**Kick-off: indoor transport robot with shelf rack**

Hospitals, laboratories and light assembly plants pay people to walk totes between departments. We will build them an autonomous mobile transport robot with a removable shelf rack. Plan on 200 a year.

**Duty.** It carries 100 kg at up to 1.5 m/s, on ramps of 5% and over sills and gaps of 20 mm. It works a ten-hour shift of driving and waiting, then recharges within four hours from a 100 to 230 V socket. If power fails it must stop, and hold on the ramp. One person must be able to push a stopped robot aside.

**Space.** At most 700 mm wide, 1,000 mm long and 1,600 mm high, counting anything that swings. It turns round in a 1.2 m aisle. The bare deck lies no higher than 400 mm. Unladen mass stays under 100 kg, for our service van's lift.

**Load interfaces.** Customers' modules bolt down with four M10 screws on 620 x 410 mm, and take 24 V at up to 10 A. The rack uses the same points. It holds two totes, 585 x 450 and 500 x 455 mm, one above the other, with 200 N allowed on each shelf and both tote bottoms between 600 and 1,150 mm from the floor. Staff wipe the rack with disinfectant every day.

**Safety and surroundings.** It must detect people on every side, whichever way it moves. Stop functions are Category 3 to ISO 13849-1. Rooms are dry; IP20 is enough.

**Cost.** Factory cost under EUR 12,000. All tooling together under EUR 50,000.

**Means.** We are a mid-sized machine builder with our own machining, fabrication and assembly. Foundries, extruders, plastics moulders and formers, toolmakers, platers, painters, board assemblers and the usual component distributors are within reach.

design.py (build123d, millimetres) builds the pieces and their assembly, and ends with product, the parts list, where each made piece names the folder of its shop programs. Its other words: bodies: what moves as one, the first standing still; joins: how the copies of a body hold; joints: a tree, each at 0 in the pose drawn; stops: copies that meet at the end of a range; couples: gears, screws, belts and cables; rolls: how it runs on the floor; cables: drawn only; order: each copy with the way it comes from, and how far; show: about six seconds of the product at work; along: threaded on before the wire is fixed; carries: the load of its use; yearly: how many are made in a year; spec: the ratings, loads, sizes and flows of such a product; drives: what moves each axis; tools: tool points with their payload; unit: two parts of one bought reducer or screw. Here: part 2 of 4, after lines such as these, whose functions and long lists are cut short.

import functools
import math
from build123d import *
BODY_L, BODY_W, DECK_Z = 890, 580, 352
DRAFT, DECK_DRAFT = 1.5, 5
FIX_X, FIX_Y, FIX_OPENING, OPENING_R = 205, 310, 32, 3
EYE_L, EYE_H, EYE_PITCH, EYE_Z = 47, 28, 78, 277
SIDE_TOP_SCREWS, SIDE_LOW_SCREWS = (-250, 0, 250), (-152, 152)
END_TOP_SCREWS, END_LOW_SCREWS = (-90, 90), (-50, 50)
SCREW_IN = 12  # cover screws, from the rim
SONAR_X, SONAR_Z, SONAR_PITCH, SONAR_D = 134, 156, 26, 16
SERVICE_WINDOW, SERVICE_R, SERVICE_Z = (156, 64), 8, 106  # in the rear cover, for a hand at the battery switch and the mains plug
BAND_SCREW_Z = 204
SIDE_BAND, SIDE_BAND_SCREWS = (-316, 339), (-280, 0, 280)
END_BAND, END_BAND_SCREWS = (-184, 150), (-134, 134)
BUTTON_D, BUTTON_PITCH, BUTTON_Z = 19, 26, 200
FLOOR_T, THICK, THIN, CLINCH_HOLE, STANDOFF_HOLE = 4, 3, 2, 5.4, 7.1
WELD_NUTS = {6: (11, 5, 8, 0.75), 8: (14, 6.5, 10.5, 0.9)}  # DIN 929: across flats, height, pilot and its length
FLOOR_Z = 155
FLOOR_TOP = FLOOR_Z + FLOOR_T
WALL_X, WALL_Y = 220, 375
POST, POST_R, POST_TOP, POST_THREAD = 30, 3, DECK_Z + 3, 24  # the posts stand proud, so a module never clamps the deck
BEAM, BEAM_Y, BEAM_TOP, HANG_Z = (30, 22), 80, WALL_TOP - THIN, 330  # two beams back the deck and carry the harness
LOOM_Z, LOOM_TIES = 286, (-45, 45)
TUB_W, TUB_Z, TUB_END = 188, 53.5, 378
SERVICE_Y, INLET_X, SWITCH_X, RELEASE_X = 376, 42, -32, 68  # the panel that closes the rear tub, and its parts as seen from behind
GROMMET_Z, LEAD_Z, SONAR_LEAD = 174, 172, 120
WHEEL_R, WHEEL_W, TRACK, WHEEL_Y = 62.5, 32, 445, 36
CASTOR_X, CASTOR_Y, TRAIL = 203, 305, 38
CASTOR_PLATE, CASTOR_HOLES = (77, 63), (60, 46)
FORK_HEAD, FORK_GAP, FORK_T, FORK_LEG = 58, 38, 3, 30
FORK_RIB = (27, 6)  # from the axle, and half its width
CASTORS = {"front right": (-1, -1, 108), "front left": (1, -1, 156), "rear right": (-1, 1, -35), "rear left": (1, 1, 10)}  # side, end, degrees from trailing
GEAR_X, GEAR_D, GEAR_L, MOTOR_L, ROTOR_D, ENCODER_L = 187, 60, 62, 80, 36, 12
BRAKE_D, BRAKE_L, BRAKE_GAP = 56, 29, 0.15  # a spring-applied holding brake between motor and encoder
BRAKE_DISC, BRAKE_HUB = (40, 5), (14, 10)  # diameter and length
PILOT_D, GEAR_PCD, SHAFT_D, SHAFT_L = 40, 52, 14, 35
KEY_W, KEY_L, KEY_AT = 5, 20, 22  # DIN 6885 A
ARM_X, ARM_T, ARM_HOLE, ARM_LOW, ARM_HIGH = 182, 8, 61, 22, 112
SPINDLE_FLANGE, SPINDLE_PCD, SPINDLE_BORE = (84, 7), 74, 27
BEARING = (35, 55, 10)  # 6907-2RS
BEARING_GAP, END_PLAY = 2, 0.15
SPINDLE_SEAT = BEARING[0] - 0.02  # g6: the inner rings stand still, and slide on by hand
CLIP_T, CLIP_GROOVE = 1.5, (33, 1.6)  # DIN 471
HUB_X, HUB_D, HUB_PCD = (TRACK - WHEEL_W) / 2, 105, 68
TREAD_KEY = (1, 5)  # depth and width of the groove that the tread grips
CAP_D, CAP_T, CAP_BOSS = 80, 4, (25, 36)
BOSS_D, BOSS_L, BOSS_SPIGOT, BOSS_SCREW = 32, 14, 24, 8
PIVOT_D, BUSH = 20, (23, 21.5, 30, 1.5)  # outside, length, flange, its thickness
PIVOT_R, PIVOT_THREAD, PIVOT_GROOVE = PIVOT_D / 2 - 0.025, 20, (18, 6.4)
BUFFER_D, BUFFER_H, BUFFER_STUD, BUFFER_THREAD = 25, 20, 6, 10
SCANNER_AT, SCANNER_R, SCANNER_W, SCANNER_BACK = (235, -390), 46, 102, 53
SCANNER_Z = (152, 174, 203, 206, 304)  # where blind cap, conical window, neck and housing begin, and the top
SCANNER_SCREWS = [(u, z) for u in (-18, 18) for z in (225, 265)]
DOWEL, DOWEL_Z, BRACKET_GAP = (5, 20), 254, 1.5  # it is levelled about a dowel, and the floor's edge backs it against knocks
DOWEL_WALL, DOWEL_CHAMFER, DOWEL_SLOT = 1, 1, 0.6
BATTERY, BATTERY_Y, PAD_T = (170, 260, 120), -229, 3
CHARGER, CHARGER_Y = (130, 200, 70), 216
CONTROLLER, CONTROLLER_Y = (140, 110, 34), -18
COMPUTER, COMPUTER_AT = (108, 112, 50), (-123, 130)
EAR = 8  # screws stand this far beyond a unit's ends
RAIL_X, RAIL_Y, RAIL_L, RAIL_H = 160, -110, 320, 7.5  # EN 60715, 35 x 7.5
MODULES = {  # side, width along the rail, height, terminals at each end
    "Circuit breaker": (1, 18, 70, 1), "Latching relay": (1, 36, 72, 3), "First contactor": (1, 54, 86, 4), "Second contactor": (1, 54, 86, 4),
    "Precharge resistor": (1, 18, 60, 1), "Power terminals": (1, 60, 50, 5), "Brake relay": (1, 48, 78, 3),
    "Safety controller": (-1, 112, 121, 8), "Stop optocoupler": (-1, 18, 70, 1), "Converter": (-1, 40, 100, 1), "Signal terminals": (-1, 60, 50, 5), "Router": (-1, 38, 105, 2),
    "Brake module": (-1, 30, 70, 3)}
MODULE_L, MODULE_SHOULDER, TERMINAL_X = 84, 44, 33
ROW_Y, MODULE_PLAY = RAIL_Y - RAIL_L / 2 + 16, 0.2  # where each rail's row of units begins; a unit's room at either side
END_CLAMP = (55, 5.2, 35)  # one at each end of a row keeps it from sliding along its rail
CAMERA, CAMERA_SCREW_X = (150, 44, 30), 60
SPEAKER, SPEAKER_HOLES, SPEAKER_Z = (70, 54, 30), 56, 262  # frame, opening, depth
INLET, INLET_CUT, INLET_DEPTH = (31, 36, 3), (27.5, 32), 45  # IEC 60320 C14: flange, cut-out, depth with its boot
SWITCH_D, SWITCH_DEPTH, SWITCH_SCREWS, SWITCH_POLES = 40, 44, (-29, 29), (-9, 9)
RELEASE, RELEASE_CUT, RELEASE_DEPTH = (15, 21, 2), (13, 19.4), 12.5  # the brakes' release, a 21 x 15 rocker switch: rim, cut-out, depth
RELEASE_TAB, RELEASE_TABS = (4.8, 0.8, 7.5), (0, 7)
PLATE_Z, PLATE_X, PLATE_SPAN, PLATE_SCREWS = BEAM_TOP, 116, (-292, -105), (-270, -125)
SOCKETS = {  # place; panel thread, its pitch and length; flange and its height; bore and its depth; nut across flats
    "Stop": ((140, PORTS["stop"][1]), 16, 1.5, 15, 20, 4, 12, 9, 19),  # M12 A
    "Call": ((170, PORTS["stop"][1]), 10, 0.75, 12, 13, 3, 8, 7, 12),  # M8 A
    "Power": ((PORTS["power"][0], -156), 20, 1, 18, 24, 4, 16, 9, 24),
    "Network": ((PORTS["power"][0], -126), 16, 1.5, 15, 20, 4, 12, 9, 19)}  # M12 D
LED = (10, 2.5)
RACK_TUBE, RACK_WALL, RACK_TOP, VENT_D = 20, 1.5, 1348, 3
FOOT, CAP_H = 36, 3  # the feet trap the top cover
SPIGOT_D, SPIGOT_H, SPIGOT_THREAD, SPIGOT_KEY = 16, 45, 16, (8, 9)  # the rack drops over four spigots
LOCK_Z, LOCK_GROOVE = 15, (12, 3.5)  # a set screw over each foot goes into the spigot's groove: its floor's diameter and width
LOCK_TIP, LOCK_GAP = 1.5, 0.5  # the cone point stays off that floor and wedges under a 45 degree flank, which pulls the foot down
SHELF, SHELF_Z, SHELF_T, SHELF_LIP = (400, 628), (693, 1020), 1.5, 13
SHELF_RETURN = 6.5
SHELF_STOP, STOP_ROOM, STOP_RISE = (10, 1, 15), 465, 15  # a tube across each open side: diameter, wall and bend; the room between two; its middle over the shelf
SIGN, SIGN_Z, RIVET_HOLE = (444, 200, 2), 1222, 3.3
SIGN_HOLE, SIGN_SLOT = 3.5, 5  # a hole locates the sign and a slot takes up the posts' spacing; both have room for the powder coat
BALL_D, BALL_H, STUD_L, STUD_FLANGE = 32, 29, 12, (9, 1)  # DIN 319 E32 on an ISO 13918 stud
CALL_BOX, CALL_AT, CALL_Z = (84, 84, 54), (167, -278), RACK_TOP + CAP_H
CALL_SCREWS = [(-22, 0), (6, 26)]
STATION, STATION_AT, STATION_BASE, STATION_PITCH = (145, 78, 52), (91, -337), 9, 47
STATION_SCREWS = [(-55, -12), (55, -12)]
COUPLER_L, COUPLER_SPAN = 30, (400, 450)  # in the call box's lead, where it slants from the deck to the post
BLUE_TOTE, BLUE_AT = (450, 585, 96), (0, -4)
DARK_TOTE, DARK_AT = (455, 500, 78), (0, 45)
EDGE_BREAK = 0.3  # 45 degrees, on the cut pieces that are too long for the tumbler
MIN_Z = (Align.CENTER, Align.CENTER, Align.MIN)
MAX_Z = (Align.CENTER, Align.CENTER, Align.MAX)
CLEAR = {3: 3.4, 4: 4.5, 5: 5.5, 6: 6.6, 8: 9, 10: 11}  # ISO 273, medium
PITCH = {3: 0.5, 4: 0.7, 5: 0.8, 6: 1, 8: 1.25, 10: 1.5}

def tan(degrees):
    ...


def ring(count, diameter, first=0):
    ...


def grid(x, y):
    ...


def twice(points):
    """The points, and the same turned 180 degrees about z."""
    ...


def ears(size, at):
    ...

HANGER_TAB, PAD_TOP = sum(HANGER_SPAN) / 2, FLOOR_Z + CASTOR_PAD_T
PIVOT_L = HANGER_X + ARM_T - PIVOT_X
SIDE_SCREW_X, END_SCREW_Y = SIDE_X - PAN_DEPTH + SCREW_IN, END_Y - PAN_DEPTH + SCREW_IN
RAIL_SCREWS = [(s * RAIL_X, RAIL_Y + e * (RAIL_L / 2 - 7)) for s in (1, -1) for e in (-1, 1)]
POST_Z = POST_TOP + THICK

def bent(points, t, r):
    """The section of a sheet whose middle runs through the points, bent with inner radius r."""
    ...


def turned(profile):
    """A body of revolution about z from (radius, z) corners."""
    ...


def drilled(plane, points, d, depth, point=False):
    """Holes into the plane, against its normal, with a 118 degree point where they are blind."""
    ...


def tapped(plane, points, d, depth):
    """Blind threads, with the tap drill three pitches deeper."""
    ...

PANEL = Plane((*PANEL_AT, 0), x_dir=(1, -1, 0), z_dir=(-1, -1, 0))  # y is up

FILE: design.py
def make_pivot_shaft():
    """From its inner end; a washer on the outer end is the shoulder that it is pushed home to."""
    thread = tapped(Plane.XY.offset(PIVOT_L), [(0, 0)], 8, PIVOT_THREAD)
    with BuildPart() as shaft:
        Cylinder(PIVOT_R, PIVOT_L, align=MIN_Z)  # ground to h7, with room for the zinc in the frame's H7 bores
        chamfer(shaft.edges().filter_by(GeomType.CIRCLE), 1)
        with BuildSketch(Plane.XZ):
            with Locations((PIVOT_GROOVE[0] / 2, THIN + BOSS_SCREW)):
                Rectangle(PIVOT_D, PIVOT_GROOVE[1], align=(Align.MIN, Align.CENTER))
        revolve(axis=Axis.Z, mode=Mode.SUBTRACT)
        add(thread, mode=Mode.SUBTRACT)
    return shaft.part


SPIGOT_L = ARM_X + ARM_T - GEAR_X
FLANGE_TOP = SPIGOT_L + SPINDLE_FLANGE[1]
SEAT_FROM = HUB_X - GEAR_X
BEARING_SPAN = 2 * BEARING[2] + BEARING_GAP + END_PLAY
SPINDLE_L = SEAT_FROM + BEARING_SPAN + CLIP_GROOVE[1] + 3


def make_spindle():
    """From the gearbox's face outward: a spigot in the arm, the flange, and the seat of both bearings."""
    seat, flange, spigot, c = SPINDLE_SEAT / 2, SPINDLE_FLANGE[0] / 2, ARM_HOLE / 2 - 0.1, 0.5
    body = turned([(PILOT_D / 2 + c, 0), (spigot - c, 0), (spigot, c), (spigot, SPIGOT_L), (flange - c, SPIGOT_L), (flange, SPIGOT_L + c), (flange, FLANGE_TOP - c),
                   (flange - c, FLANGE_TOP), (20, FLANGE_TOP), (20, SEAT_FROM), (seat, SEAT_FROM), (seat, SPINDLE_L - 1), (seat - 1, SPINDLE_L),
                   (SPINDLE_BORE / 2 + c, SPINDLE_L), (SPINDLE_BORE / 2, SPINDLE_L - c), (SPINDLE_BORE / 2, 3.5), (PILOT_D / 2, 3.5), (PILOT_D / 2, c)])
    with BuildPart() as spindle:
        add(body)
        with BuildSketch(Plane.XY.offset(SEAT_FROM + BEARING_SPAN)):
            Circle(seat + 1)
            Circle(CLIP_GROOVE[0] / 2, mode=Mode.SUBTRACT)
        extrude(amount=CLIP_GROOVE[1], mode=Mode.SUBTRACT)
        with Locations(ring(6, SPINDLE_PCD) + ring(4, GEAR_PCD, 45)):
            Hole(CLEAR[5] / 2)
    return spindle.part


CAP_Z, HUB_THREAD, HUB_SEAT = WHEEL_W - CAP_T, 10, BEARING[1] - 0.025  # N7


def make_wheel_hub():
    seat, out, c = HUB_SEAT / 2, HUB_D / 2, 0.5
    body = turned([(seat + c, 0), (out - c, 0), (out, c), (out, WHEEL_W - c), (out - c, WHEEL_W), (CAP_D / 2 + c, WHEEL_W), (CAP_D / 2, WHEEL_W - c), (CAP_D / 2, CAP_Z),
                   (seat + c, CAP_Z), (seat, CAP_Z - c), (seat, BEARING[2] + BEARING_GAP), (25, BEARING[2] + BEARING_GAP), (25, BEARING[2]), (seat, BEARING[2]), (seat, c)])
    threads = tapped(Plane.XY.offset(CAP_Z), ring(6, HUB_PCD), 5, HUB_THREAD)
    with BuildPart() as hub:
        add(body)
        with BuildSketch(Plane.XZ):
            with Locations((out, WHEEL_W / 2)):
                Rectangle(*TREAD_KEY, align=(Align.MAX, Align.CENTER))
        revolve(axis=Axis.Z, mode=Mode.SUBTRACT)
        add(threads, mode=Mode.SUBTRACT)
    return hub.part


def make_wheel_tread():
    with BuildPart() as tread:
        with BuildSketch(Plane.XZ) as section:
            with Locations((HUB_D / 2, 0.5)):
                Rectangle(WHEEL_R - HUB_D / 2, WHEEL_W - 1, align=(Align.MIN, Align.MIN))
            fillet(section.vertices().group_by(Axis.X)[-1], 4)
            with Locations((HUB_D / 2, WHEEL_W / 2)):
                Rectangle(*TREAD_KEY, align=(Align.MAX, Align.CENTER))
        revolve(axis=Axis.Z)
    return tread.part


KEYWAY_TO = SHAFT_D / 2 + 2.3


def make_drive_flange():
    """From its seat in the hub; the boss reaches in through the spindle to the gearbox's shaft."""
    out, boss, bore, c = CAP_D / 2 - 0.05, CAP_BOSS[0] / 2, SHAFT_D / 2, 0.5
    body = turned([(bore + c, -CAP_BOSS[1]), (boss - c, -CAP_BOSS[1]), (boss, c - CAP_BOSS[1]), (boss, 0), (out - c, 0), (out, c), (out, CAP_T - c), (out - c, CAP_T),
                   (bore + c, CAP_T), (bore, CAP_T - c), (bore, c - CAP_BOSS[1])])
    with BuildPart() as flange:
        add(body)
        Box(KEYWAY_TO, KEY_W, 3 * CAP_BOSS[1], align=(Align.MIN, Align.CENTER, Align.CENTER), mode=Mode.SUBTRACT)
        with Locations(ring(6, HUB_PCD)):
            Hole(CLEAR[5] / 2)
    return flange.part


# ---------------------------------------------------------------- rack

POST_L = RACK_TOP - POST_Z
INSIDE_X, INSIDE_Y = FIX_X - RACK_TUBE / 2, FIX_Y - RACK_TUBE / 2  # the posts' inner faces


def box_tube(size, wall):
    with BuildSketch() as section:
        RectangleRounded(size, size, wall + 0.5)
        RectangleRounded(size - 2 * wall, size - 2 * wall, 0.5, mode=Mode.SUBTRACT)
    return section.sketch


def make_rack_post():
    """The rivet's hole goes through both walls, so that the post can be turned with its weld nut, on +x, toward the middle."""
    section = box_tube(RACK_TUBE, RACK_WALL)
    holes = drilled(Plane.XZ.offset(RACK_TUBE / 2), [(0, SIGN_Z - POST_Z)], RIVET_HOLE, RACK_TUBE)
    holes += drilled(Plane.YZ.offset(RACK_TUBE / 2), [(0, LOCK_Z - THICK)], WELD_NUTS[6][2], 2 * RACK_WALL)
    with BuildPart() as post:
        extrude(section, POST_L)
        add(holes, mode=Mode.SUBTRACT)
    return post.part


def make_rack_foot():
    with BuildPart() as foot:
        with BuildSketch():
            RectangleRounded(FOOT, FOOT, 3)
            Circle(SPIGOT_D / 2 + 0.5, mode=Mode.SUBTRACT)
        extrude(amount=THICK)
    return foot.part


SPIGOT_RELIEF, SPIGOT_PILOT = (7.7, 3), (8.2, 13)
FLANK_Z = LOCK_Z + LOCK_TIP / 2 - LOCK_GAP  # where the flank leaves the groove's floor


def make_rack_spigot():
    """It is screwed into a fixing point with a hexagon key while the rack is off; its shoulder is z = 0."""
    r, neck, groove, low = SPIGOT_D / 2, SPIGOT_RELIEF[0] / 2, LOCK_GROOVE[0] / 2, FLANK_Z - LOCK_GROOVE[1]
    body = turned([(0, -SPIGOT_THREAD), (4, -SPIGOT_THREAD), (5, 1 - SPIGOT_THREAD), (5, -SPIGOT_RELIEF[1]), (neck, -SPIGOT_RELIEF[1]), (neck, 0), (r, 0), (r, low),
                   (groove, low), (groove, FLANK_Z), (r, FLANK_Z + r - groove), (r, SPIGOT_H - 4), (r - 2, SPIGOT_H), (0, SPIGOT_H)])
    pilot = drilled(Plane.XY.offset(SPIGOT_H), [(0, 0)], *SPIGOT_PILOT, point=True)
    with BuildPart() as spigot:
        add(body)
        add(pilot, mode=Mode.SUBTRACT)
        with BuildSketch(Plane.XY.offset(SPIGOT_H)):
            RegularPolygon(SPIGOT_KEY[0] / 2 + 0.05, 6, major_radius=False)
        extrude(amount=-SPIGOT_KEY[1], mode=Mode.SUBTRACT)
    return spigot.part


def top_rail(half):
    """Along x, between two posts, with a vent below for welding."""
    section = Plane.YZ * box_tube(RACK_TUBE, RACK_WALL)
    with BuildPart() as rail:
        extrude(section, half, both=True)
        Cylinder(VENT_D / 2, RACK_TUBE, align=MAX_Z, mode=Mode.SUBTRACT)
    return rail.part


def make_long_rail():
    return top_rail(INSIDE_Y)


def make_cross_rail():
    return top_rail(INSIDE_X)


def make_shelf():
    """Its top is z = 0. All four edges are bent down and in, and butt against the posts."""
    t, low = SHELF_T, SHELF_T / 2 - SHELF_LIP
    with BuildPart() as shelf:
        for plane, size, reach in ((Plane.XZ, SHELF[0], INSIDE_Y), (Plane.YZ, SHELF[1], INSIDE_X)):
            edge = [(size / 2 - SHELF_RETURN, low), ((size - t) / 2, low), ((size - t) / 2, -t / 2)]
            extrude(plane * bent([*edge, *((-u, z) for u, z in edge[::-1])], t, t), reach, both=True)
    return shelf.part


def make_shelf_stop():
    """It keeps a tote from sliding off, with a vent below for welding; its ends butt against two posts' outer faces, at x = 0."""
    d, wall, bend = SHELF_STOP
    out = (STOP_ROOM + d) / 2 - FIX_X - RACK_TUBE / 2
    with BuildPart() as stop:
        with BuildLine():
            FilletPolyline((0, -FIX_Y), (out, -FIX_Y), (out, FIX_Y), (0, FIX_Y), radius=bend)
        with BuildSketch(Plane.YZ):
            with Locations((-FIX_Y, 0)):
                Circle(d / 2)
                Circle(d / 2 - wall, mode=Mode.SUBTRACT)
        sweep()
        with Locations((out, 0, 0)):
            Cylinder(VENT_D / 2, d, align=MAX_Z, mode=Mode.SUBTRACT)
    return stop.part


CALL_THREADS = [(CALL_AT[0] + x, CALL_AT[1] + y) for x, y in CALL_SCREWS]


def make_box_gusset():
    """On the top rails, round the front left post's cap and under the call box"""
    (x, y), half, cap_x, cap_y = CALL_AT, CALL_BOX[0] / 2 - 2, INSIDE_X - 1, 1 - INSIDE_Y
    with BuildPart() as gusset:
        with BuildSketch() as outline:
            Polygon((x - half, y - half), (cap_x, y - half), (cap_x, cap_y), (x + half, cap_y), (x + half, y + half), (x, y + half), (x - half, y), align=None)
            fillet(outline.vertices(), 2)
            with Locations(CALL_THREADS):
                Circle(CLEAR[4] / 2, mode=Mode.SUBTRACT)
        extrude(amount=CAP_H)
    return gusset.part


def sign_blank():
    with BuildPart() as sign:
        with BuildSketch():
            RectangleRounded(SIGN[0], SIGN[1], 2)
            with Locations((-FIX_X, 0)):
                Circle(SIGN_HOLE / 2, mode=Mode.SUBTRACT)
            with Locations((FIX_X, 0)):
                SlotOverall(SIGN_SLOT, SIGN_HOLE, mode=Mode.SUBTRACT)
        extrude(amount=SIGN[2])
    return sign.part


def make_sign():
    blank = sign_blank()
    with BuildPart() as sign:
        add(blank)
        chamfer([edge for face in sign.faces().filter_by(Plane.XY) for edge in face.outer_wire().edges()], EDGE_BREAK)
    return sign.part


# ---------------------------------------------------------------- bought: fasteners and small parts

def with_socket(body, flats, top, depth):
    with BuildPart() as screw:
        add(body)
        with BuildSketch(Plane.XY.offset(top)):
            RegularPolygon(flats / 2, 6, major_radius=False)
        extrude(amount=-depth, mode=Mode.SUBTRACT)
    return screw.part


def make_cap_screw(d, length):  # ISO 4762
    r, flats = {4: (3.5, 3), 5: (4.25, 4), 6: (5, 5), 8: (6.5, 6), 10: (8, 8)}[d]
    return with_socket(turned([(0, -length), (d / 2 - 0.6, -length), (d / 2, 0.6 - length), (d / 2, 0), (r, 0), (r, d - 0.5), (r - 0.5, d), (0, d)]), flats, d, d / 2)


def make_button_screw(d, length):  # ISO 7380
    r, high, flats = {3: (2.85, 1.65, 2), 4: (3.8, 2.2, 2.5), 5: (4.75, 2.75, 3), 6: (5.25, 3.3, 4)}[d]
    with BuildPart() as screw:
        with BuildSketch(Plane.XZ):
            with BuildLine():
                Polyline((0.65 * flats, high), (0, high), (0, -length), (d / 2 - 0.5, -length), (d / 2, 0.5 - length), (d / 2, 0), (r, 0), (r, 0.15 * high))
                RadiusArc((0.65 * flats, high), (r, 0.15 * high), d)
            make_face()
        revolve(axis=Axis.Z)
    return with_socket(screw.part, flats, high, 0.6 * high)


def make_flange_screw(length):  # ISO 7380-2 M4
    screw = make_button_screw(4, length)
    with BuildPart() as flanged:
        add(screw)
        Cylinder(4.7, 0.8, align=MIN_Z)
    return flanged.part


def make_hex_bolt(length):  # ISO 4017 M8
    blank = turned([(0, -length), (3.4, -length), (4, 0.6 - length), (4, 0), (6.5, 0), (7.5, 0.8), (7.5, 4.5), (6.5, 5.3), (0, 5.3)])
    with BuildPart() as bolt:
        with BuildSketch():
            RegularPolygon(6.5, 6, major_radius=False)
        extrude(amount=length, both=True)
        add(blank, mode=Mode.INTERSECT)
    return bolt.part


def make_tapping_screw():  # 4.2 x 16, pan head
    return turned([(0, -16), (0.4, -16), (2.1, -12.6), (2.1, 0), (4, 0), (4, 2), (2.6, 3.5), (1.8, 3.5), (0, 1)])


def make_set_screw(length):  # ISO 4026 M6
    return with_socket(turned([(0, -length), (2.4, -length), (3, 0.6 - length), (3, 0), (0, 0)]), 3, 0, min(0.39 * length, 3.9))


def make_cone_screw(length):  # ISO 4027 M6
    return with_socket(turned([(0, -length), (LOCK_TIP / 2, -length), (3, 3 - LOCK_TIP / 2 - length), (3, 0), (0, 0)]), 3, 0, 3.5)


def make_dowel():  # ISO 8752, drawn as driven in
    with BuildPart() as pin:
        with Locations((0, 0, -DOWEL[1] / 2)):
            Cylinder(DOWEL[0] / 2, DOWEL[1])
            chamfer(pin.edges().filter_by(GeomType.CIRCLE), DOWEL_CHAMFER, 0.5 * DOWEL_WALL)
            Cylinder(DOWEL[0] / 2 - DOWEL_WALL, DOWEL[1], mode=Mode.SUBTRACT)
        with Locations((0, -DOWEL[0] / 2, -DOWEL[1] / 2)):
            Box(DOWEL_SLOT, DOWEL[0], DOWEL[1], mode=Mode.SUBTRACT)
    return pin.part


def make_clinch_nut():  # M4
    return turned([(2, -0.9), (CLINCH_HOLE / 2, -0.9), (CLINCH_HOLE / 2, 0), (3.95, 0), (3.95, 2), (2, 2)])


RIVET_D = 3.2  # body diameter
RIVET_GRIP = SIGN[2] + RACK_WALL
RIVET_HEAD = 6.7  # head diameter
RIVET_RIM = 0.45  # thickness of the head's rim, over the sheet
RIVET_CROWN = 1.3  # height of the head over the sheet
RIVET_SINK = 0.0  # depth of the 120 degree countersink, 0 for a dome head
RIVET_BULB = 4.6  # diameter of the set blind end
RIVET_MANDREL, RIVET_BREAK = 2, 4.25


def make_rivet_body():
    bore, back = RIVET_MANDREL / 2, -RIVET_GRIP
    with BuildPart() as body:
        with BuildSketch(Plane.XZ):
            with BuildLine():
                Polyline((RIVET_HEAD / 2, RIVET_RIM), (RIVET_HEAD / 2, 0), (RIVET_D / 2, -RIVET_SINK), (RIVET_D / 2, back))
                Spline((RIVET_D / 2, back), (RIVET_BULB / 2, back - 0.4 * RIVET_D), (0.54 * RIVET_D, back - RIVET_D), tangents=((1, 0), (-0.2, -1)))  # swollen by the mandrel
                Polyline((0.54 * RIVET_D, back - RIVET_D), (bore, back - RIVET_D), (bore, RIVET_CROWN))
                ThreePointArc((bore, RIVET_CROWN), (0.32 * RIVET_HEAD, RIVET_RIM + 0.72 * (RIVET_CROWN - RIVET_RIM)), (RIVET_HEAD / 2, RIVET_RIM))
            make_face()
        revolve(axis=Axis.Z)
    return body.part


def make_rivet_mandrel():
    top, tail = 0.3 * RIVET_CROWN, -RIVET_BREAK - RIVET_D
    with BuildPart() as mandrel:
        with Locations((0, 0, (top + tail) / 2)):
            Cylinder(RIVET_MANDREL / 2, top - tail)  # broken off inside the head
        with Locations((0, 0, tail - 0.2 * RIVET_D)):
            Cylinder(0.46 * RIVET_D, 0.4 * RIVET_D)
        fillet(mandrel.edges().group_by(Axis.Z)[0], 0.25 * RIVET_D)
    return mandrel.part


def make_weld_stud():  # M8
    r, high = STUD_FLANGE[0] / 2, STUD_FLANGE[1]
    return turned([(0, 0), (r, 0), (r, high), (4, high), (4, STUD_L - 0.6), (3.4, STUD_L), (0, STUD_L)])


def make_tube_cap():
    """Its four ribs are oversize as sold, and drawn as pressed in"""
    bore, deep = RACK_TUBE - 2 * RACK_WALL, 11
    with BuildPart() as cap:
        with BuildSketch():
            RectangleRounded(RACK_TUBE, RACK_TUBE, 3)
        extrude(amount=CAP_H)
        fillet(cap.edges().group_by(Axis.Z)[-1], 1.2)
        Box(bore - 2.4, bore - 2.4, deep, align=MAX_Z)
        with BuildSketch(*(Plane.XY.offset(-2.4 * k) for k in range(1, 5))):
            RectangleRounded(bore + 0.08, bore + 0.08, 1.5)
        extrude(amount=0.9)
        Box(bore - 4.8, bore - 4.8, deep, align=MAX_Z, mode=Mode.SUBTRACT)
    return cap.part


def make_weld_nut(d):
    flats, high, pilot, deep = WELD_NUTS[d]
    with BuildPart() as nut:
        with BuildSketch():
            RegularPolygon(flats / 2, 6, major_radius=False)
        extrude(amount=high)
        Cylinder(pilot / 2 - 0.05, deep, align=MAX_Z)
        Hole(d / 2)
    return nut.part


def make_standoff(d, flats, length):
    undercut = 1.5 * PITCH[d]
    with BuildPart() as standoff:
        Cylinder(0.59 * flats, length, align=MIN_Z)
        chamfer(standoff.edges().filter_by(GeomType.CIRCLE), 0.08 * flats)
        with BuildSketch():
            RegularPolygon(flats / 2, 6, major_radius=False, rotation=30)
        extrude(amount=length, mode=Mode.INTERSECT)
        with Locations((0, 0, length)):
            Cylinder(d / 2, 2 * d, align=MAX_Z, mode=Mode.SUBTRACT)
        Cylinder(d / 2 - 0.65 * PITCH[d], undercut, align=MAX_Z)
        with Locations((0, 0, -undercut)):
            Cylinder(d / 2, 2 * d - undercut, align=MAX_Z)
        chamfer(standoff.edges().group_by(Axis.Z)[0], 0.6 * PITCH[d])
    return standoff.part


def sleeve(bore, outside, length, low=0):
    return turned([(bore / 2, low), (outside / 2, low), (outside / 2, low + length), (bore / 2, low + length)])


def make_bush():
    outside, length, flange, t = BUSH
    return turned([(PIVOT_D / 2, t), (flange / 2, t), (flange / 2, 0), (outside / 2, 0), (outside / 2, t - length + 1.2), (outside / 2 - 0.4, t - length), (PIVOT_D / 2, t - length)])


def make_circlip():
    with BuildPart() as clip:
        with BuildSketch():
            with Locations((0, 0.8)):
                Circle(19.6)
            with Locations((0, -18.5)):
                RectangleRounded(15, 6, 1)
            Circle(CLIP_GROOVE[0] / 2, mode=Mode.SUBTRACT)
            Rectangle(5, 30, align=(Align.CENTER, Align.MAX), mode=Mode.SUBTRACT)
            with Locations((-5, -19), (5, -19)):
                Circle(1.25, mode=Mode.SUBTRACT)
        extrude(amount=CLIP_T)
    return clip.part


def make_key():
    with BuildPart() as key:
        with BuildSketch(Plane.YZ.offset(SHAFT_D / 2 - 3)):
            with Locations((0, KEY_AT)):
                SlotOverall(KEY_L, KEY_W, rotation=90)
        extrude(amount=KEY_W)
    return key.part


def make_buffer():
    """It hangs from z = 0 by its stud."""
    r = BUFFER_D / 2
    return turned([(0, BUFFER_STUD), (2.4, BUFFER_STUD), (3, BUFFER_STUD - 0.6), (3, 0), (r, 0), (r, 1.5 - BUFFER_H), (r - 1.5, -BUFFER_H), (0, -BUFFER_H)])


def make_grommet(hole, bore, panel):
    r, wall = hole / 2, (hole - bore) / 2
    return turned([(r - wall, -2), (r + 0.5, -2), (r + 1.2, 0), (r, 0), (r, panel), (r + wall, panel), (r + wall, panel + 2), (r - wall, panel + 2)])


def make_ring_terminal():
    with BuildPart() as lug:
        with BuildSketch():
            Circle(4)
            Rectangle(9, 4, align=(Align.MIN, Align.CENTER))
            Circle(2.15, mode=Mode.SUBTRACT)
        extrude(amount=0.8)
        with Locations((12, 0, 2.5)):
            Cylinder(2.5, 10, rotation=(0, 90, 0))
    return lug.part


def make_ball_knob():
    with BuildPart() as knob:
        with Locations((0, 0, BALL_H - BALL_D / 2)):
            Sphere(BALL_D / 2)
        split(bisect_by=Plane.XY)
        Cylinder(4, STUD_L, align=MIN_Z, mode=Mode.SUBTRACT)
    return knob.part


def cable_tie(bundle, head):
    with BuildPart() as tie:
        with BuildSketch():
            Polygon(*bundle, align=None)
            offset(amount=1)
            Polygon(*bundle, align=None, mode=Mode.SUBTRACT)
            with Locations(head):
                Rectangle(4, 5)
        extrude(amount=3.6)
    return tie.part


def make_post_tie():
    """Round the front left post and the cable beside it."""
    half = RACK_TUBE / 2
    return cable_tie([(-half - 4.8, -half), (half, -half), (half, half), (-half, half), (-half - 4.8, 4 - half)], (half + 2.5, 3 - half))


def make_loom_tie():
    """Round a deck beam and the cables under it; y is up."""
    half, low = BEAM[0] / 2, BEAM_TOP - BEAM[1]
    return cable_tie([(-3, LOOM_Z), (3, LOOM_Z), (half, low), (half, BEAM_TOP), (-half, BEAM_TOP), (-half, low)], (half + 2.5, low + 8))


# ---------------------------------------------------------------- bought: castors and gearmotors

RACE_Z, CROWN_Z = FLOOR_Z - 9, 129


def make_castor_plate():
    race = turned([(0, RACE_Z - 12), (9, RACE_Z - 12), (9, RACE_Z - 9.2), (6, RACE_Z - 9.2), (6, RACE_Z), (FORK_HEAD / 2 - 1, RACE_Z), (FORK_HEAD / 2 - 4, FLOOR_Z - THICK), (0, FLOOR_Z - THICK)])
    with BuildPart() as plate:
        with BuildSketch(Plane.XY.offset(FLOOR_Z)):
            RectangleRounded(*CASTOR_PLATE, 7)
            with Locations(grid(*CASTOR_HOLES)):
                Circle(CLEAR[8] / 2, mode=Mode.SUBTRACT)
        extrude(amount=-THICK)
        add(race)
    return plate.part


def make_castor_fork():
    """The wheel trails toward +y."""
    r, out = FORK_HEAD / 2, FORK_GAP / 2 + FORK_T
    crown = turned([(6.1, RACE_Z - 0.1), (r - 2, RACE_Z - 0.1), (r, RACE_Z - 2), (r, CROWN_Z + 3), (r - 2, CROWN_Z), (r - 6, CROWN_Z), (r - 6, RACE_Z - 9), (6.1, RACE_Z - 9)])
    with BuildPart() as fork:
        with BuildSketch(Plane.YZ):
            Polygon((3 - r, CROWN_Z + 2), (4 - r, 104), (TRAIL - 11, WHEEL_R - 11), (TRAIL + 11, WHEEL_R + 11), (12, 114), (18, CROWN_Z + 2), align=None)
            with Locations((TRAIL + 4, WHEEL_R - 4)):
                RectangleRounded(34, FORK_LEG + 1, 8, rotation=-45)
        extrude(amount=out, both=True)
        fillet([e for e in fork.edges() if e.center().Y < 5 - r and abs(e.center().X) > 1], 12)
        with BuildSketch(Plane((0, TRAIL, WHEEL_R), x_dir=(1, 0, 0), z_dir=(0, 1, 1))):  # a rib pressed across each leg
            with Locations((0, -FORK_RIB[0])):
                Polygon(*((s * (out + high), e * half) for s in (1, -1) for e, high, half in ((-s, 0, FORK_RIB[1]), (-s, 1.5, FORK_RIB[1] / 3), (s, 1.5, FORK_RIB[1] / 3), (s, 0, FORK_RIB[1]))), align=None)
        extrude(amount=FORK_LEG / 2 - 1, both=True)
        with BuildSketch():
            with Locations((0, 7 - r)):
                RectangleRounded(FORK_GAP, 4 * r, 9, align=(Align.CENTER, Align.MIN))
        extrude(amount=CROWN_Z + 2, mode=Mode.SUBTRACT)
        add(crown)
        with Locations((0, TRAIL, WHEEL_R)):
            Cylinder(4, 2 * out, rotation=(0, 90, 0))
            with Locations((out, 0, 0), (-out, 0, 0)):  # the axle's riveted heads
                Cylinder(8, 4, rotation=(0, 90, 0))
    return fork.part

def make_castor_wheel():
    hub, side = FORK_GAP / 2 - 0.2, WHEEL_W / 2 - 1.5
    return turned([(4.05, -hub + 1), (9, -hub + 1), (9, -hub), (13, -hub), (40, -side), (45, -side + 2), (45, -5), (48, -5), (48, 5), (45, 5), (45, side - 2), (40, side), (13, hub), (9, hub), (9, hub - 1), (4.05, hub - 1)])


def make_castor_tyre():
    with BuildPart() as tyre:
        with BuildSketch(Plane.XZ) as section:
            with Locations((45, 0)):
                Rectangle(WHEEL_R - 45, WHEEL_W, align=(Align.MIN, Align.CENTER))
            fillet(section.vertices().group_by(Axis.X)[-1], 7)
        revolve(axis=Axis.Z)
        Cylinder(48, 10, mode=Mode.SUBTRACT)
    return tyre.part


MOTOR_END = -GEAR_L - MOTOR_L
BRAKE_END = MOTOR_END - BRAKE_L
MOTOR_PLUG, BRAKE_PLUG, ENCODER_PLUG, PLUG_HIGH = MOTOR_END + 10, MOTOR_END - 15, BRAKE_END - ENCODER_L / 2, 39


def make_gearbox_housing():
    """From its face, the shaft toward +z: two planetary stages in a ring gear, with a square motor adapter."""
    r = GEAR_D / 2
    body = turned([(8.6, 3), (PILOT_D / 2 - 0.5, 3), (PILOT_D / 2 - 0.01, 2.5), (PILOT_D / 2 - 0.01, 0), (r - 0.5, 0), (r, -0.5), (r, -GEAR_L), (12, -GEAR_L), (12, 10 - GEAR_L), (24, 10 - GEAR_L), (24, -16), (8.6, -16)])
    threads = drilled(Plane.XY, ring(4, GEAR_PCD, 45), 5, 12)
    with BuildPart() as housing:
        with BuildSketch(Plane.XY.offset(-GEAR_L)):
            RectangleRounded(GEAR_D + 1, GEAR_D + 1, 8)
            Circle(20, mode=Mode.SUBTRACT)
        extrude(amount=12)
        add(body)
        add(threads, mode=Mode.SUBTRACT)
    return housing.part


def make_gearbox_output():
    """The planet carriers with the output shaft."""
    body = turned([(0, SHAFT_L), (SHAFT_D / 2 - 0.6, SHAFT_L), (SHAFT_D / 2 - 0.01, SHAFT_L - 0.6), (SHAFT_D / 2 - 0.01, 5), (8.5, 5), (8.5, -16.2), (23.5, -16.2), (23.5, 12 - GEAR_L), (6.3, 12 - GEAR_L), (6.3, 27 - GEAR_L), (0, 27 - GEAR_L)])
    seat = make_key()
    with BuildPart() as output:
        add(body)
        add(seat, mode=Mode.SUBTRACT)
    return output.part


def make_motor_stator():
    bore = ROTOR_D / 2 + 0.4
    room = turned([(0, -GEAR_L), (6.1, -GEAR_L), (6.1, -GEAR_L - 12), (bore, -GEAR_L - 12), (bore, MOTOR_END + 12), (4.1, MOTOR_END + 12), (4.1, MOTOR_END), (0, MOTOR_END)])
    with BuildPart() as stator:
        with BuildSketch(Plane.XY.offset(-GEAR_L)):
            Rectangle(GEAR_D, GEAR_D)
            with Locations(grid(GEAR_D, GEAR_D)):
                Circle(9, mode=Mode.SUBTRACT)
        extrude(amount=-MOTOR_L)
        for z in (-GEAR_L, MOTOR_END + 10):  # end shields
            with BuildSketch(Plane.XY.offset(z)):
                RectangleRounded(GEAR_D + 1, GEAR_D + 1, 8)
            extrude(amount=-10)
        with Locations((0, PLUG_HIGH - 1, MOTOR_PLUG)):  # keyed plug for the phases
            Box(20, 16, 20)
        add(room, mode=Mode.SUBTRACT)
    return stator.part


def make_motor_rotor():
    """Sun gear, magnets and the encoder's disc."""
    r = ROTOR_D / 2
    return turned([(0, 26 - GEAR_L), (6, 26 - GEAR_L), (6, -GEAR_L - 18), (r, -GEAR_L - 18), (r, MOTOR_END + 18), (4, MOTOR_END + 18), (4, BRAKE_END - 5), (17, BRAKE_END - 5), (17, BRAKE_END - 6), (0, BRAKE_END - 6)])


def make_motor_brake():
    """Without current its springs clamp the disc to the motor's end shield. Coil, armature and dust ring are drawn in one, lifted"""
    r, room, bore, armature = BRAKE_D / 2, BRAKE_DISC[0] / 2 + 1, BRAKE_HUB[0] / 2 + 0.5, MOTOR_END - BRAKE_DISC[1] - BRAKE_GAP
    body = turned([(room, MOTOR_END), (r, MOTOR_END), (r, BRAKE_END + 0.5), (r - 0.5, BRAKE_END), (bore, BRAKE_END), (bore, armature), (room, armature)])
    with BuildPart() as brake:
        add(body)
        with Locations((0, PLUG_HIGH - 5, BRAKE_PLUG)):  # keyed plug for the coil
            Box(16, 20, 10)
    return brake.part


def make_brake_disc():
    """The friction disc with its hub; the key in the motor's shaft is left out"""
    with BuildPart() as disc:
        with Locations((0, 0, MOTOR_END - BRAKE_GAP / 2)):
            for d, length in (BRAKE_DISC, BRAKE_HUB):
                Cylinder(d / 2, length, align=MAX_Z)
            Hole(4)
    return disc.part


def make_motor_encoder():
    end = BRAKE_END - ENCODER_L
    cup = turned([(23, BRAKE_END), (26, BRAKE_END), (26, end + 2), (24, end), (0, end), (0, end + 3), (23, end + 3)])
    with BuildPart() as encoder:
        add(cup)
        with Locations((0, PLUG_HIGH - 5, ENCODER_PLUG)):
            Box(16, 20, ENCODER_L)
    return encoder.part


# ---------------------------------------------------------------- bought: sensors and electrics

def make_scanner_housing():
    _, _, _, low, top = SCANNER_Z
    threads = drilled(Plane.ZX.offset(SCANNER_BACK), [(z, u) for u, z in SCANNER_SCREWS], 5, 8)
    with BuildPart() as housing:
        with BuildSketch(Plane.XY.offset(low)) as outline:
            Polygon((-SCANNER_R, 0), (SCANNER_R, 0), (SCANNER_W / 2, 18), (SCANNER_W / 2, SCANNER_BACK), (-SCANNER_W / 2, SCANNER_BACK), (-SCANNER_W / 2, 18), align=None)
            fillet(outline.vertices().group_by(Axis.Y)[-1], 6)
            Circle(SCANNER_R)
        extrude(amount=top - low)
        chamfer(housing.edges().group_by(Axis.Z)[-1], 3)
        add(threads, mode=Mode.SUBTRACT)
    return housing.part


def make_scanner_window():
    """The optics cover: a blind cap at the bottom, and over it the cone that the beam leaves by."""
    cap, hood, neck, low, _ = SCANNER_Z
    r = SCANNER_R
    return turned([(0, cap), (r - 2.5, cap), (r - 1.5, cap + 2), (r - 0.5, hood - 4), (r, hood - 4), (r, hood), (r - 1.5, hood), (33, neck - 2), (36, neck), (r - 3, low), (0, low)])


def make_camera():
    """Its back is z = 0; two lenses look along +z."""
    threads = drilled(Plane.XY.offset(8), [(-CAMERA_SCREW_X, 0), (CAMERA_SCREW_X, 0)], 4, 8)
    with BuildPart() as camera:
        with BuildSketch():
            RectangleRounded(CAMERA[0], CAMERA[2] + 4, 10)
        extrude(amount=CAMERA[1])
        with Locations((-EYE_PITCH / 2, 0, CAMERA[1]), (EYE_PITCH / 2, 0, CAMERA[1])):
            Cylinder(9, 1.5, align=MIN_Z)
            Hole(6, 1)
        add(threads, mode=Mode.SUBTRACT)
    return camera.part


def make_ultrasonic_sensor():
    """Its transducers' faces are z = 0."""
    with BuildPart() as sensor:
        with Locations((-SONAR_PITCH / 2, 0), (SONAR_PITCH / 2, 0)):
            Cylinder(SONAR_D / 2 - 0.1, 12, align=MAX_Z)
            Hole(SONAR_D / 2 - 1.5, 1)
        with Locations((0, 0, -12)):
            Box(45, 20, 3, align=MAX_Z)
        with Locations((0, LEAD_Z - SONAR_Z - 2, -12)):
            Box(36, 10, 4, align=MAX_Z)
    return sensor.part


def make_led_strip(length):
    with BuildPart() as strip:
        Box(length, LED[0], 1, align=MIN_Z)
        with GridLocations(33, 0, int(length // 33), 1):
            Box(5, 5, LED[1], align=MIN_Z)
    return strip.part


def make_panel_part(bezel, middle):
    """A 19 mm push button or lamp; the panel's front is z = 0."""
    r = BUTTON_D / 2
    return turned([(0, middle), (r - 2, middle), (r - 2, bezel), (r + 0.7, bezel), (r + 1.5, 0), (r, 0), (r, -12), (r - 2, -12), (r - 2, -22), (0, -22)])


def make_battery_switch():
    """Its flange seats on z = 0; its two studs have rubber boots."""
    with BuildPart() as switch:
        with BuildSketch():
            SlotOverall(2 * SWITCH_SCREWS[1] + 16, SWITCH_D + 6)
            with Locations([(x, 0) for x in SWITCH_SCREWS]):
                Circle(CLEAR[4] / 2, mode=Mode.SUBTRACT)
        extrude(amount=THICK)
        with Locations((0, 0, 14 - SWITCH_DEPTH)):
            Cylinder(SWITCH_D / 2, SWITCH_DEPTH - 4, align=MIN_Z)
        with Locations([(x, 0, -SWITCH_DEPTH) for x in SWITCH_POLES]):
            Box(14, 20, 14, align=MIN_Z)
        with BuildSketch(Plane.XY.offset(10)):
            SlotOverall(SWITCH_D - 2, 12, rotation=90)
        extrude(amount=22, taper=3)
    return switch.part


def make_release_switch():
    """Its rim seats on z = 0, with a snap at each end and two push-on tabs. The rocker is drawn off, in one with the body"""
    (w, h, t), half = RELEASE, RELEASE_CUT[1] / 2
    with BuildPart() as switch:
        Box(RELEASE_CUT[0] - 0.3, RELEASE_CUT[1] - 0.5, RELEASE_DEPTH, align=MAX_Z)
        chamfer(switch.edges().group_by(Axis.Z)[0], 0.5)
        with BuildSketch():
            RectangleRounded(w, h, 1)
        extrude(amount=t)
        with BuildSketch(Plane.YZ):
            Polygon((1.5 - half, t), (half - 1.5, t), (half - 1.5, t + 3), (0, t + 0.5), (1.5 - half, t + 0.5), align=None)
        extrude(amount=w / 2 - 2, both=True)
        with BuildSketch(Plane.YZ):
            Polygon((half - 0.5, -THIN - 6), (half + 0.5, -THIN - 0.1), (half - 0.5, -THIN - 0.1), align=None)
            mirror(about=Plane.YZ)
        extrude(amount=3, both=True)
        with Locations([(0, y, -RELEASE_DEPTH) for y in RELEASE_TABS]):
            Box(*RELEASE_TAB, align=MAX_Z)
    return switch.part


def make_mains_socket():
    """Its flange seats on z = 0, with the fuse's drawer under the pins, a snap at each side and a boot over the tabs."""
    (w, h, t), half, well = INLET, INLET_CUT[0] / 2, 16.5
    with BuildPart() as socket:
        with BuildSketch():
            RectangleRounded(w, h, 2)
        extrude(amount=t)
        with BuildSketch():
            RectangleRounded(INLET_CUT[0] - 0.4, INLET_CUT[1] - 0.4, 2.3)
        extrude(amount=-INLET_DEPTH)
        with BuildSketch(Plane.XY.offset(t)):
            Polygon((-12.3, -3.3), (12.3, -3.3), (12.3, 8.3), (7.3, 13.3), (-7.3, 13.3), (-12.3, 8.3), align=None)
            with Locations((-7, 3), (7, 3), (0, 7)):
                Rectangle(2, 4, mode=Mode.SUBTRACT)
        extrude(amount=-well, mode=Mode.SUBTRACT)
        with BuildSketch(Plane.XY.offset(t)):
            with Locations((0, -10.2)):
                Rectangle(24, 8)
                Rectangle(23, 7, mode=Mode.SUBTRACT)
        extrude(amount=-1.5, mode=Mode.SUBTRACT)
        with BuildSketch(Plane.XZ):
            Polygon((half - 0.5, -THIN - 7), (half + 0.7, -THIN - 0.1), (half - 0.5, -THIN - 0.1), align=None)
            mirror(about=Plane.YZ)
        extrude(amount=4, both=True)
    return socket.part


def make_deck_socket(name):
    """Its flange seats on z = 0."""
    _, d, _, tail, flange, high, bore, deep, _ = SOCKETS[name]
    return turned([(0, high - deep), (bore / 2, high - deep), (bore / 2, high), (flange / 2, high), (flange / 2, 0), (d / 2, 0), (d / 2, -tail), (0, -tail)])


def make_socket_nut(name):
    d, flats = SOCKETS[name][1], SOCKETS[name][-1]
    with BuildPart() as nut:
        with BuildSketch():
            RegularPolygon(flats / 2, 6, major_radius=False)
            Circle(d / 2, mode=Mode.SUBTRACT)
        extrude(amount=3)
    return nut.part


STOP_PLUG, CALL_PLUG = (8.5, 26, 29), (6.5, 43)  # thread, bend and arm; thread and length


def make_stop_plug():
    """Angled; its threaded ring is drawn in one with the body"""
    thread, bend, arm = STOP_PLUG
    body = turned([(0, 0), (6, 0), (6, thread), (10, thread), (10, 14), (9.5, 14), (9.5, bend + 7), (7, bend + 9.5), (0, bend + 9.5)])
    with BuildPart() as plug:
        add(body)
        with Locations((0, arm / 2, bend)):
            Cylinder(7, arm, rotation=(90, 0, 0))
    return plug.part


def make_call_plug():
    thread, length = CALL_PLUG
    return turned([(0, 0), (4, 0), (4, thread), (5, thread), (5, 11), (6.25, 12), (6.25, length - 9), (4, length), (0, length)])


def make_lead_coupler():
    """About its middle: a plug and a socket, screwed together."""
    half = COUPLER_L / 2
    side = [(3, half), (4.5, half - 6), (4.5, 5), (5.5, 4), (5.5, 0.5), (4.5, 0)]
    return turned([(0, half), *side, *((r, -z) for r, z in side[-2::-1]), (0, -half)])


BATTERY_POSTS, BATTERY_POST_H = [(62, -95), (62, 95)], 10  # plus, minus


def make_battery():
    with BuildPart() as battery:
        Box(*BATTERY, align=MIN_Z)
        fillet(battery.edges().filter_by(Axis.Z), 8)
        chamfer(battery.edges().group_by(Axis.Z)[-1], 2)
        with Locations([(x, y, BATTERY[2]) for x, y in BATTERY_POSTS]):
            Box(20, 24, BATTERY_POST_H, align=MIN_Z)
        with Locations((0, -75, BATTERY[2]), (0, 75, BATTERY[2])):  # grips
            Box(80, 26, 16, align=MAX_Z, mode=Mode.SUBTRACT)
    return battery.part


def flanged_unit(size, fins, ports):
    """A case on a mounting plate with four ears, with cooling fins and sockets on top."""
    w, l, h = size
    with BuildPart() as unit:
        with BuildSketch():
            RectangleRounded(w - 14, l + 2 * EAR + 12, 4)
            with Locations(ears(size, (0, 0))):
                Circle(CLEAR[4] / 2, mode=Mode.SUBTRACT)
        extrude(amount=THICK)
        with BuildSketch():
            RectangleRounded(w, l, 6)
        extrude(amount=h)
        with Locations((0, 0, h)), GridLocations(9, 0, fins, 1):
            Box(5, l - 56, 8, align=MAX_Z, mode=Mode.SUBTRACT)
        with Locations([(x, y, h) for x, y in ports]):
            Box(15, 14, 6, align=MIN_Z)
    return unit.part


CONTROLLER_PORTS = {"plus": (55, -42), "minus": (33, -42), "can": (8, -42), "logic": (-28, -42), "stop": (-50, -42),
                    "left motor": (55, 42), "right motor": (33, 42), "left encoder": (8, 42), "right encoder": (-28, 42)}
COMPUTER_PORTS = {"power": (-36, -43), "network": (-12, -43), "camera": (12, -43), "front scanner": (36, -43), "rear scanner": (-36, 43), "sound": (12, 43), "board": (36, 43)}
CHARGER_PORTS = {"mains": (-42, 85), "first lamp": (20, 85), "second lamp": (42, 85), "out": (30, -85), "inhibit": (-30, -85)}


def make_motor_controller():
    return flanged_unit(CONTROLLER, 13, CONTROLLER_PORTS.values())


def make_computer():
    return flanged_unit(COMPUTER, 9, COMPUTER_PORTS.values())


def make_charger():
    return flanged_unit(CHARGER, 12, CHARGER_PORTS.values())


def make_din_rail():
    side = [(13.5, 0), (13.5, RAIL_H - 1), (17.5, RAIL_H - 1), (17.5, RAIL_H), (12.5, RAIL_H), (12.5, 1)]
    with BuildPart() as rail:
        with BuildSketch(Plane.XZ):
            Polygon(*side, *((-x, z) for x, z in side[::-1]), align=None)
        extrude(amount=RAIL_L / 2, both=True)
        with Locations([(0, y - RAIL_Y) for _, y in RAIL_SCREWS[:2]]):
            Hole(CLEAR[4] / 2)
    return rail.part


def terminal_y(name, k):
    _, width, _, count = MODULES[name]
    return (k - (count - 1) / 2) * width / count


RAIL_CLIP = [(17.5, RAIL_H), (17.5, RAIL_H - 1), (17, RAIL_H - 1), (17.5, 4.5)]  # round the edge of an EN 60715 rail


def make_din_module(name):
    """A unit that clips on a 35 mm rail, with a row of terminals on each shoulder."""
    _, width, high, count = MODULES[name]
    side = [*RAIL_CLIP, (MODULE_L / 2, 4.5), (MODULE_L / 2, MODULE_SHOULDER), (22.5, MODULE_SHOULDER), (22.5, high - 2), (20.5, high)]
    with BuildPart() as module:
        with BuildSketch(Plane.XZ):
            Polygon(*side, *((-x, z) for x, z in side[::-1]), align=None)
        extrude(amount=width / 2 - MODULE_PLAY, both=True)
        with Locations([(e * TERMINAL_X, terminal_y(name, k), MODULE_SHOULDER) for e in (-1, 1) for k in range(count)]):
            Hole(4, 5)
        with Locations((0, 0, high)):
            if name == "Circuit breaker":
                Box(9, width - 8, 9, align=MIN_Z)  # lever
            else:
                Box(26, width - 8, 1, align=MAX_Z, mode=Mode.SUBTRACT)
    return module.part


def make_end_clamp():
    """It snaps on a 35 mm rail, and steel claws inside it bite the rail's edges"""
    long, wide, high = END_CLAMP
    side = [*RAIL_CLIP, (long / 2, 4.5), (long / 2, high / 2), (long / 4, high)]
    with BuildPart() as clamp:
        with BuildSketch(Plane.XZ):
            Polygon(*side, *((-x, z) for x, z in side[::-1]), align=None)
        extrude(amount=wide / 2, both=True)
    return clamp.part


def make_loudspeaker():
    """Its frame lies on z = 0, the magnet toward +z."""
    frame, cone, deep = SPEAKER
    basket = turned([(cone / 2 - 2, 0), (cone / 2 + 3, 0), (cone / 2 + 3, THICK), (16, 16), (21, 16), (21, deep), (0, deep), (0, 9), (8, 12)])
    with BuildPart() as speaker:
        with BuildSketch():
            RectangleRounded(frame, frame, 7)
            Circle(cone / 2, mode=Mode.SUBTRACT)
            with Locations(grid(SPEAKER_HOLES, SPEAKER_HOLES)):
                Circle(CLEAR[4] / 2, mode=Mode.SUBTRACT)
        extrude(amount=THICK)
        add(basket)
    return speaker.part


# ---------------------------------------------------------------- bought: control boxes and totes

GLAND = [(0, 0), (8, 0), (8, 4), (6, 4), (6, 6), (8, 6), (8, 14), (5.5, 18), (0, 18)]
STATION_GLAND = (-52, 22)


def station_outline(inset):
    with BuildSketch() as outline:
        Rectangle(STATION[0] - 2 * inset, STATION[1] - 2 * inset)
        chamfer(outline.vertices(), 6 - 0.6 * inset)
    return outline.sketch


def make_station_base():
    outside, room = station_outline(0), Pos(0, 0, 2.5) * station_outline(2.5)
    with BuildPart() as base:
        extrude(outside, STATION_BASE)
        chamfer(base.edges().group_by(Axis.Z)[0], 1.5)
        chamfer(base.edges().group_by(Axis.Z)[-1], 0.5)
        extrude(room, STATION_BASE, mode=Mode.SUBTRACT)
        with Locations(STATION_SCREWS):
            Cylinder(5, 8, align=MIN_Z)
            Cylinder(2, 7, align=MIN_Z, mode=Mode.SUBTRACT)
    return base.part


def make_station_hood():
    outside, room = (Pos(0, 0, STATION_BASE) * station_outline(i) for i in (0, 2.5))
    gland = Plane.ZX.offset(STATION[1] / 2) * Pos(*STATION_GLAND[::-1]) * turned(GLAND)
    with BuildPart() as hood:
        extrude(outside, STATION[2] - STATION_BASE)
        chamfer(hood.edges().group_by(Axis.Z)[-1], 2)
        extrude(room, STATION[2] - STATION_BASE - 3, mode=Mode.SUBTRACT)
        add(gland)
        with GridLocations(STATION_PITCH, 0, 3, 1):
            Hole(11.15)  # IEC 60947-5-1, 22.3
    return hood.part


def operator(top):
    """A 22 mm operator with its ring nut and contact block; top is its outline above the panel."""
    body = turned([(0, -14), (11, -14), (11, -9), (14.5, -9), (14.5, -3), (11, -3), (11, 0), *top])
    with BuildPart() as part:
        add(body)
        with Locations((0, 0, -14)):
            Box(20, 34, 28, align=MAX_Z)
    return part.part


def make_stop_body():
    return operator([(24, 0), (24, 0.6), (13.5, 0.6), (13.5, 15), (9.1, 15), (9.1, 6), (0, 6)])


def make_stop_head():
    return turned([(0, 11), (9, 11), (9, 20), (14, 20), (16, 27), (19, 29), (19, 32), (15, 34.5), (0, 35.5)])


def make_key_switch():
    body = operator([(14.5, 0), (14.5, 12), (12.5, 15), (0, 15)])
    with BuildPart() as switch:
        add(body)
        with BuildSketch(Plane.XY.offset(15)):
            SlotOverall(25, 7, rotation=25)
        extrude(amount=10, taper=4)
    return switch.part


def make_reset_button():
    return operator([(14.5, 0), (14.5, 8), (12.5, 10), (11, 10), (11, 9), (0, 10)])


CALL_LID, CALL_GLAND_Z, CALL_BUTTONS = 14, 14, [(-21, -12), (-2, -12)]


def make_call_box():
    w, l, h = CALL_BOX
    gland = Plane.ZY.offset(w / 2) * Pos(CALL_GLAND_Z, 0) * turned(GLAND)
    with BuildPart() as box:
        with BuildSketch():
            RectangleRounded(w, l, 5)
        extrude(amount=h - CALL_LID)
        with BuildSketch(Plane.XY.offset(2.5)):
            RectangleRounded(w - 6, l - 6, 2)
        extrude(amount=h, mode=Mode.SUBTRACT)
        for face in (Plane.XZ.offset(l / 2), Plane.XZ.offset(1 - l / 2), Plane.YZ.offset(w / 2)):  # knock-outs, in a moulded frame
            with BuildSketch(face):
                with Locations((0, (h - CALL_LID) / 2)):
                    RectangleRounded(w - 20, h - CALL_LID - 6, 2)
                    RectangleRounded(w - 23, h - CALL_LID - 9, 1, mode=Mode.SUBTRACT)
                    with Locations((-15, 0), (15, 0)):
                        Circle(10.5)
                        Circle(8.5, mode=Mode.SUBTRACT)
            extrude(amount=-1, mode=Mode.SUBTRACT)
        add(gland)
        with Locations(CALL_SCREWS):
            Cylinder(5, 8, align=MIN_Z)
            Cylinder(2, 7, align=MIN_Z, mode=Mode.SUBTRACT)
    return box.part


def make_call_lid():
    w, l, _ = CALL_BOX
    with BuildPart() as lid:
        with BuildSketch():
            RectangleRounded(w, l, 5)
        extrude(amount=CALL_LID)
        fillet(lid.edges().group_by(Axis.Z)[-1], 2)
        chamfer(lid.edges().group_by(Axis.Z)[0], 0.8)
        with BuildSketch():
            RectangleRounded(w - 6, l - 6, 2)
        extrude(amount=CALL_LID - 3, mode=Mode.SUBTRACT)
        with Locations(CALL_BUTTONS):
            Hole(6)
    return lid.part


def make_call_button():
    return turned([(0, -20), (6, -20), (6, 0), (7.5, 0), (7, 5), (4.5, 5), (4, 8), (0, 8.5)])


def make_blue_tote():
    w, l, h = BLUE_TOTE
    with BuildPart() as tote:
        with BuildSketch():
            RectangleRounded(w, l, 18)
        extrude(amount=h)
        chamfer(tote.edges().group_by(Axis.Z)[0], 4)
        with BuildSketch(Plane.XY.offset(3)):
            RectangleRounded(w - 12, l - 12, 12)
        extrude(amount=h, mode=Mode.SUBTRACT)
        for plane in (Plane.XZ, Plane.YZ):  # a grip in each wall, with a rib across it
            with BuildSketch(plane):
                with Locations((-25, h - 33), (25, h - 33)):
                    RectangleRounded(46, 26, 4)
            extrude(amount=l, both=True, mode=Mode.SUBTRACT)
    return tote.part


def make_dark_tote():
    w, l, h = DARK_TOTE
    with BuildPart() as tote:
        with BuildSketch():
            RectangleRounded(w - 14, l - 14, 14)
        extrude(amount=h)
        for z in (8, 48, h - 4):  # belts
            with BuildSketch(Plane.XY.offset(z)):
                RectangleRounded(w, l, 20)
            extrude(amount=4)
        with BuildSketch(Plane.XY.offset(8)):  # ribs
            with Locations([(0, y) for y in (-195, -58, 58, 195)]):
                Rectangle(w, 4)
            with Locations([(x, 0) for x in (-160, -56, 56, 160)]):
                Rectangle(4, l)
        extrude(amount=h - 8)
        with BuildSketch(Plane.XZ):  # raised handles and stacking corners
            with Locations((0, h)):
                Trapezoid(150, 16, 45, align=(Align.CENTER, Align.MIN))
            with Locations((25 - w / 2, h), (w / 2 - 25, h)):
                Trapezoid(36, 12, 60, align=(Align.CENTER, Align.MIN))
        extrude(amount=l / 2 - 4, both=True)
        with BuildSketch(Plane.XY.offset(3)):
            RectangleRounded(w - 20, l - 20, 11)
        extrude(amount=h, mode=Mode.SUBTRACT)
        with Locations((0, 0, h)):
            Box(w, l - 20, 20, align=MIN_Z, mode=Mode.SUBTRACT)
        for plane, high in ((Plane.XZ, h - 7), (Plane.YZ, h - 15)):
            with BuildSketch(plane):
                with Locations((0, high)):
                    RectangleRounded(98, 21 if high < h - 10 else 30, 5)
            extrude(amount=l, both=True, mode=Mode.SUBTRACT)
    return tote.part


# ---------------------------------------------------------------- places

SIDES = {"left": 1, "right": -1}
UP, DOWN, LEFT, RIGHT, FRONT, REAR = (0, 0, 1), (0, 0, -1), (1, 0, 0), (-1, 0, 0), (0, -1, 0), (0, 1, 0)
TURNS = [Rot(0, 0, 0), Rot(0, 0, 180)]


def facing(point, way):
    return Plane(point, z_dir=way).location


def side_face(x):
    return Plane((x, 0, 0), x_dir=REAR, z_dir=LEFT).location


def end_face(y):
    return Plane((0, -y, 0), x_dir=LEFT, z_dir=FRONT).location


def both(*places):
    """The places, then the same turned 180 degrees about z."""
    return [turn * place for turn in TURNS for place in places]


def across(x, y=WHEEL_Y, z=WHEEL_R):
    """Left, then right, on an axis along x, facing outward."""
    return [Plane((s * x, y, z), x_dir=(0, s, 0), z_dir=(s, 0, 0)).location for s in SIDES.values()]


def inward(places):
    return [place * Rot(180, 0, 0) for place in places]


def backs(places, depth):
    """The same places on the far side of a sheet, facing away from it."""
    return inward([place * Pos(0, 0, -depth) for place in places])


def on_top(points, z):
    return [Pos(x, y, z) for x, y in points]


def under(points, z):
    return inward(on_top(points, z))


def module_at(name):
    side, width = MODULES[name][:2]
    before = list(MODULES)[:list(MODULES).index(name)]
    return side * RAIL_X, ROW_Y + sum(MODULES[n][1] for n in before if MODULES[n][0] == side) + width / 2, FLOOR_TOP


def row_ends(side):
    row, out = sum(width for s, width, *_ in MODULES.values() if s == side), END_CLAMP[1] / 2 - MODULE_PLAY
    return [Pos(side * RAIL_X, y, FLOOR_TOP) for y in (ROW_Y - out, ROW_Y + row + out)]


def placed(part, places):
    return [place * part for place in places]


SWIVELS = [Pos(s * CASTOR_X, e * CASTOR_Y) * Rot(0, 0, angle) for s, e, angle in CASTORS.values()]
AXLES = [swivel * Pos(0, TRAIL, WHEEL_R) * Rot(0, 90, 0) for swivel in SWIVELS]
BEARING_X = (HUB_X, HUB_X + BEARING[2] + BEARING_GAP)
SEAT = (SCREW_IN - 4.7) * tan(DRAFT)  # a screw's head on a cover's drafted return
POSTS = both(*(Pos(s * FIX_X, -FIX_Y) for s in (-1, 1)))
LOAD_POSTS = ["Load post-1", "Load post-2", "Rear load post-1", "Rear load post-2"]
RACK_POSTS = [Pos(p.position) * TURNS[p.position.X > 0] for p in POSTS]  # +x toward the middle
LOCKS = [p * facing((RACK_TUBE / 2, 0, POST_TOP + LOCK_Z), LEFT) for p in RACK_POSTS]
CASTOR_PADS = [Pos(CASTOR_X, CASTOR_Y, FLOOR_Z), Pos(-CASTOR_X, CASTOR_Y, PAD_TOP) * Rot(0, 180, 0)]
SERVICE = TURNS[1] * end_face(SERVICE_Y)
INLET_AT, SWITCH_AT, RELEASE_AT = (SERVICE * Pos(x, SERVICE_Z) for x in (INLET_X, SWITCH_X, RELEASE_X))
SWITCH_SCREWS_AT = [SWITCH_AT * Pos(x, 0) for x in SWITCH_SCREWS]
PANEL_HOLES = both(*(PANEL.location * Pos(s * BUTTON_PITCH / 2, BUTTON_Z) for s in (-1, 1)))
STATION_TOP = Pos(*STATION_AT, DECK_Z + STATION[2])
CALL_TOP = Pos(*CALL_AT, CALL_Z + CALL_BOX[2])
SIDE_BAND_AT = [side_face(WALL_X) * Pos(y, BAND_SCREW_Z) for y in SIDE_BAND_SCREWS]
END_BAND_AT = [end_face(WALL_Y) * Pos(x, BAND_SCREW_Z) for x in END_BAND_SCREWS]
SPEAKER_AT = [TURNS[1] * end_face(WALL_Y) * Pos(x, SPEAKER_Z + z) for x, z in grid(SPEAKER_HOLES, SPEAKER_HOLES)]
PLATE_AT = [side_face(WALL_X) * Pos(y, HANG_Z) for y in PLATE_SCREWS]
BEAM_AT = [across(WALL_X, y, HANG_Z) for y in (-BEAM_Y, BEAM_Y)]
SIDE_LOW, END_LOW = twice([(SIDE_SCREW_X, y) for y in SIDE_LOW_SCREWS]), twice([(x, -END_SCREW_Y) for x in END_LOW_SCREWS])
NUTS = {  # the clinch nuts of each sheet
    "Front tub-1": on_top(END_LOW[:2], TUB_Z + THIN),
    "Rear tub-1": on_top(END_LOW[2:], TUB_Z + THIN) + under(ears(CHARGER, (0, CHARGER_Y)), TUB_Z),
    **{f"Outrigger-{k}": on_top([at], TUB_Z + THIN) for k, at in enumerate(SIDE_LOW, 1)},
    "Service panel-1": backs(SWITCH_SCREWS_AT, THIN),
    "End wall-2": SPEAKER_AT,
    "Connector plate-1": backs(PLATE_AT, THIN + THICK),
    **{f"Deck beam-{k}": backs(ends, 2 * THIN) for k, ends in enumerate(BEAM_AT, 1)}}
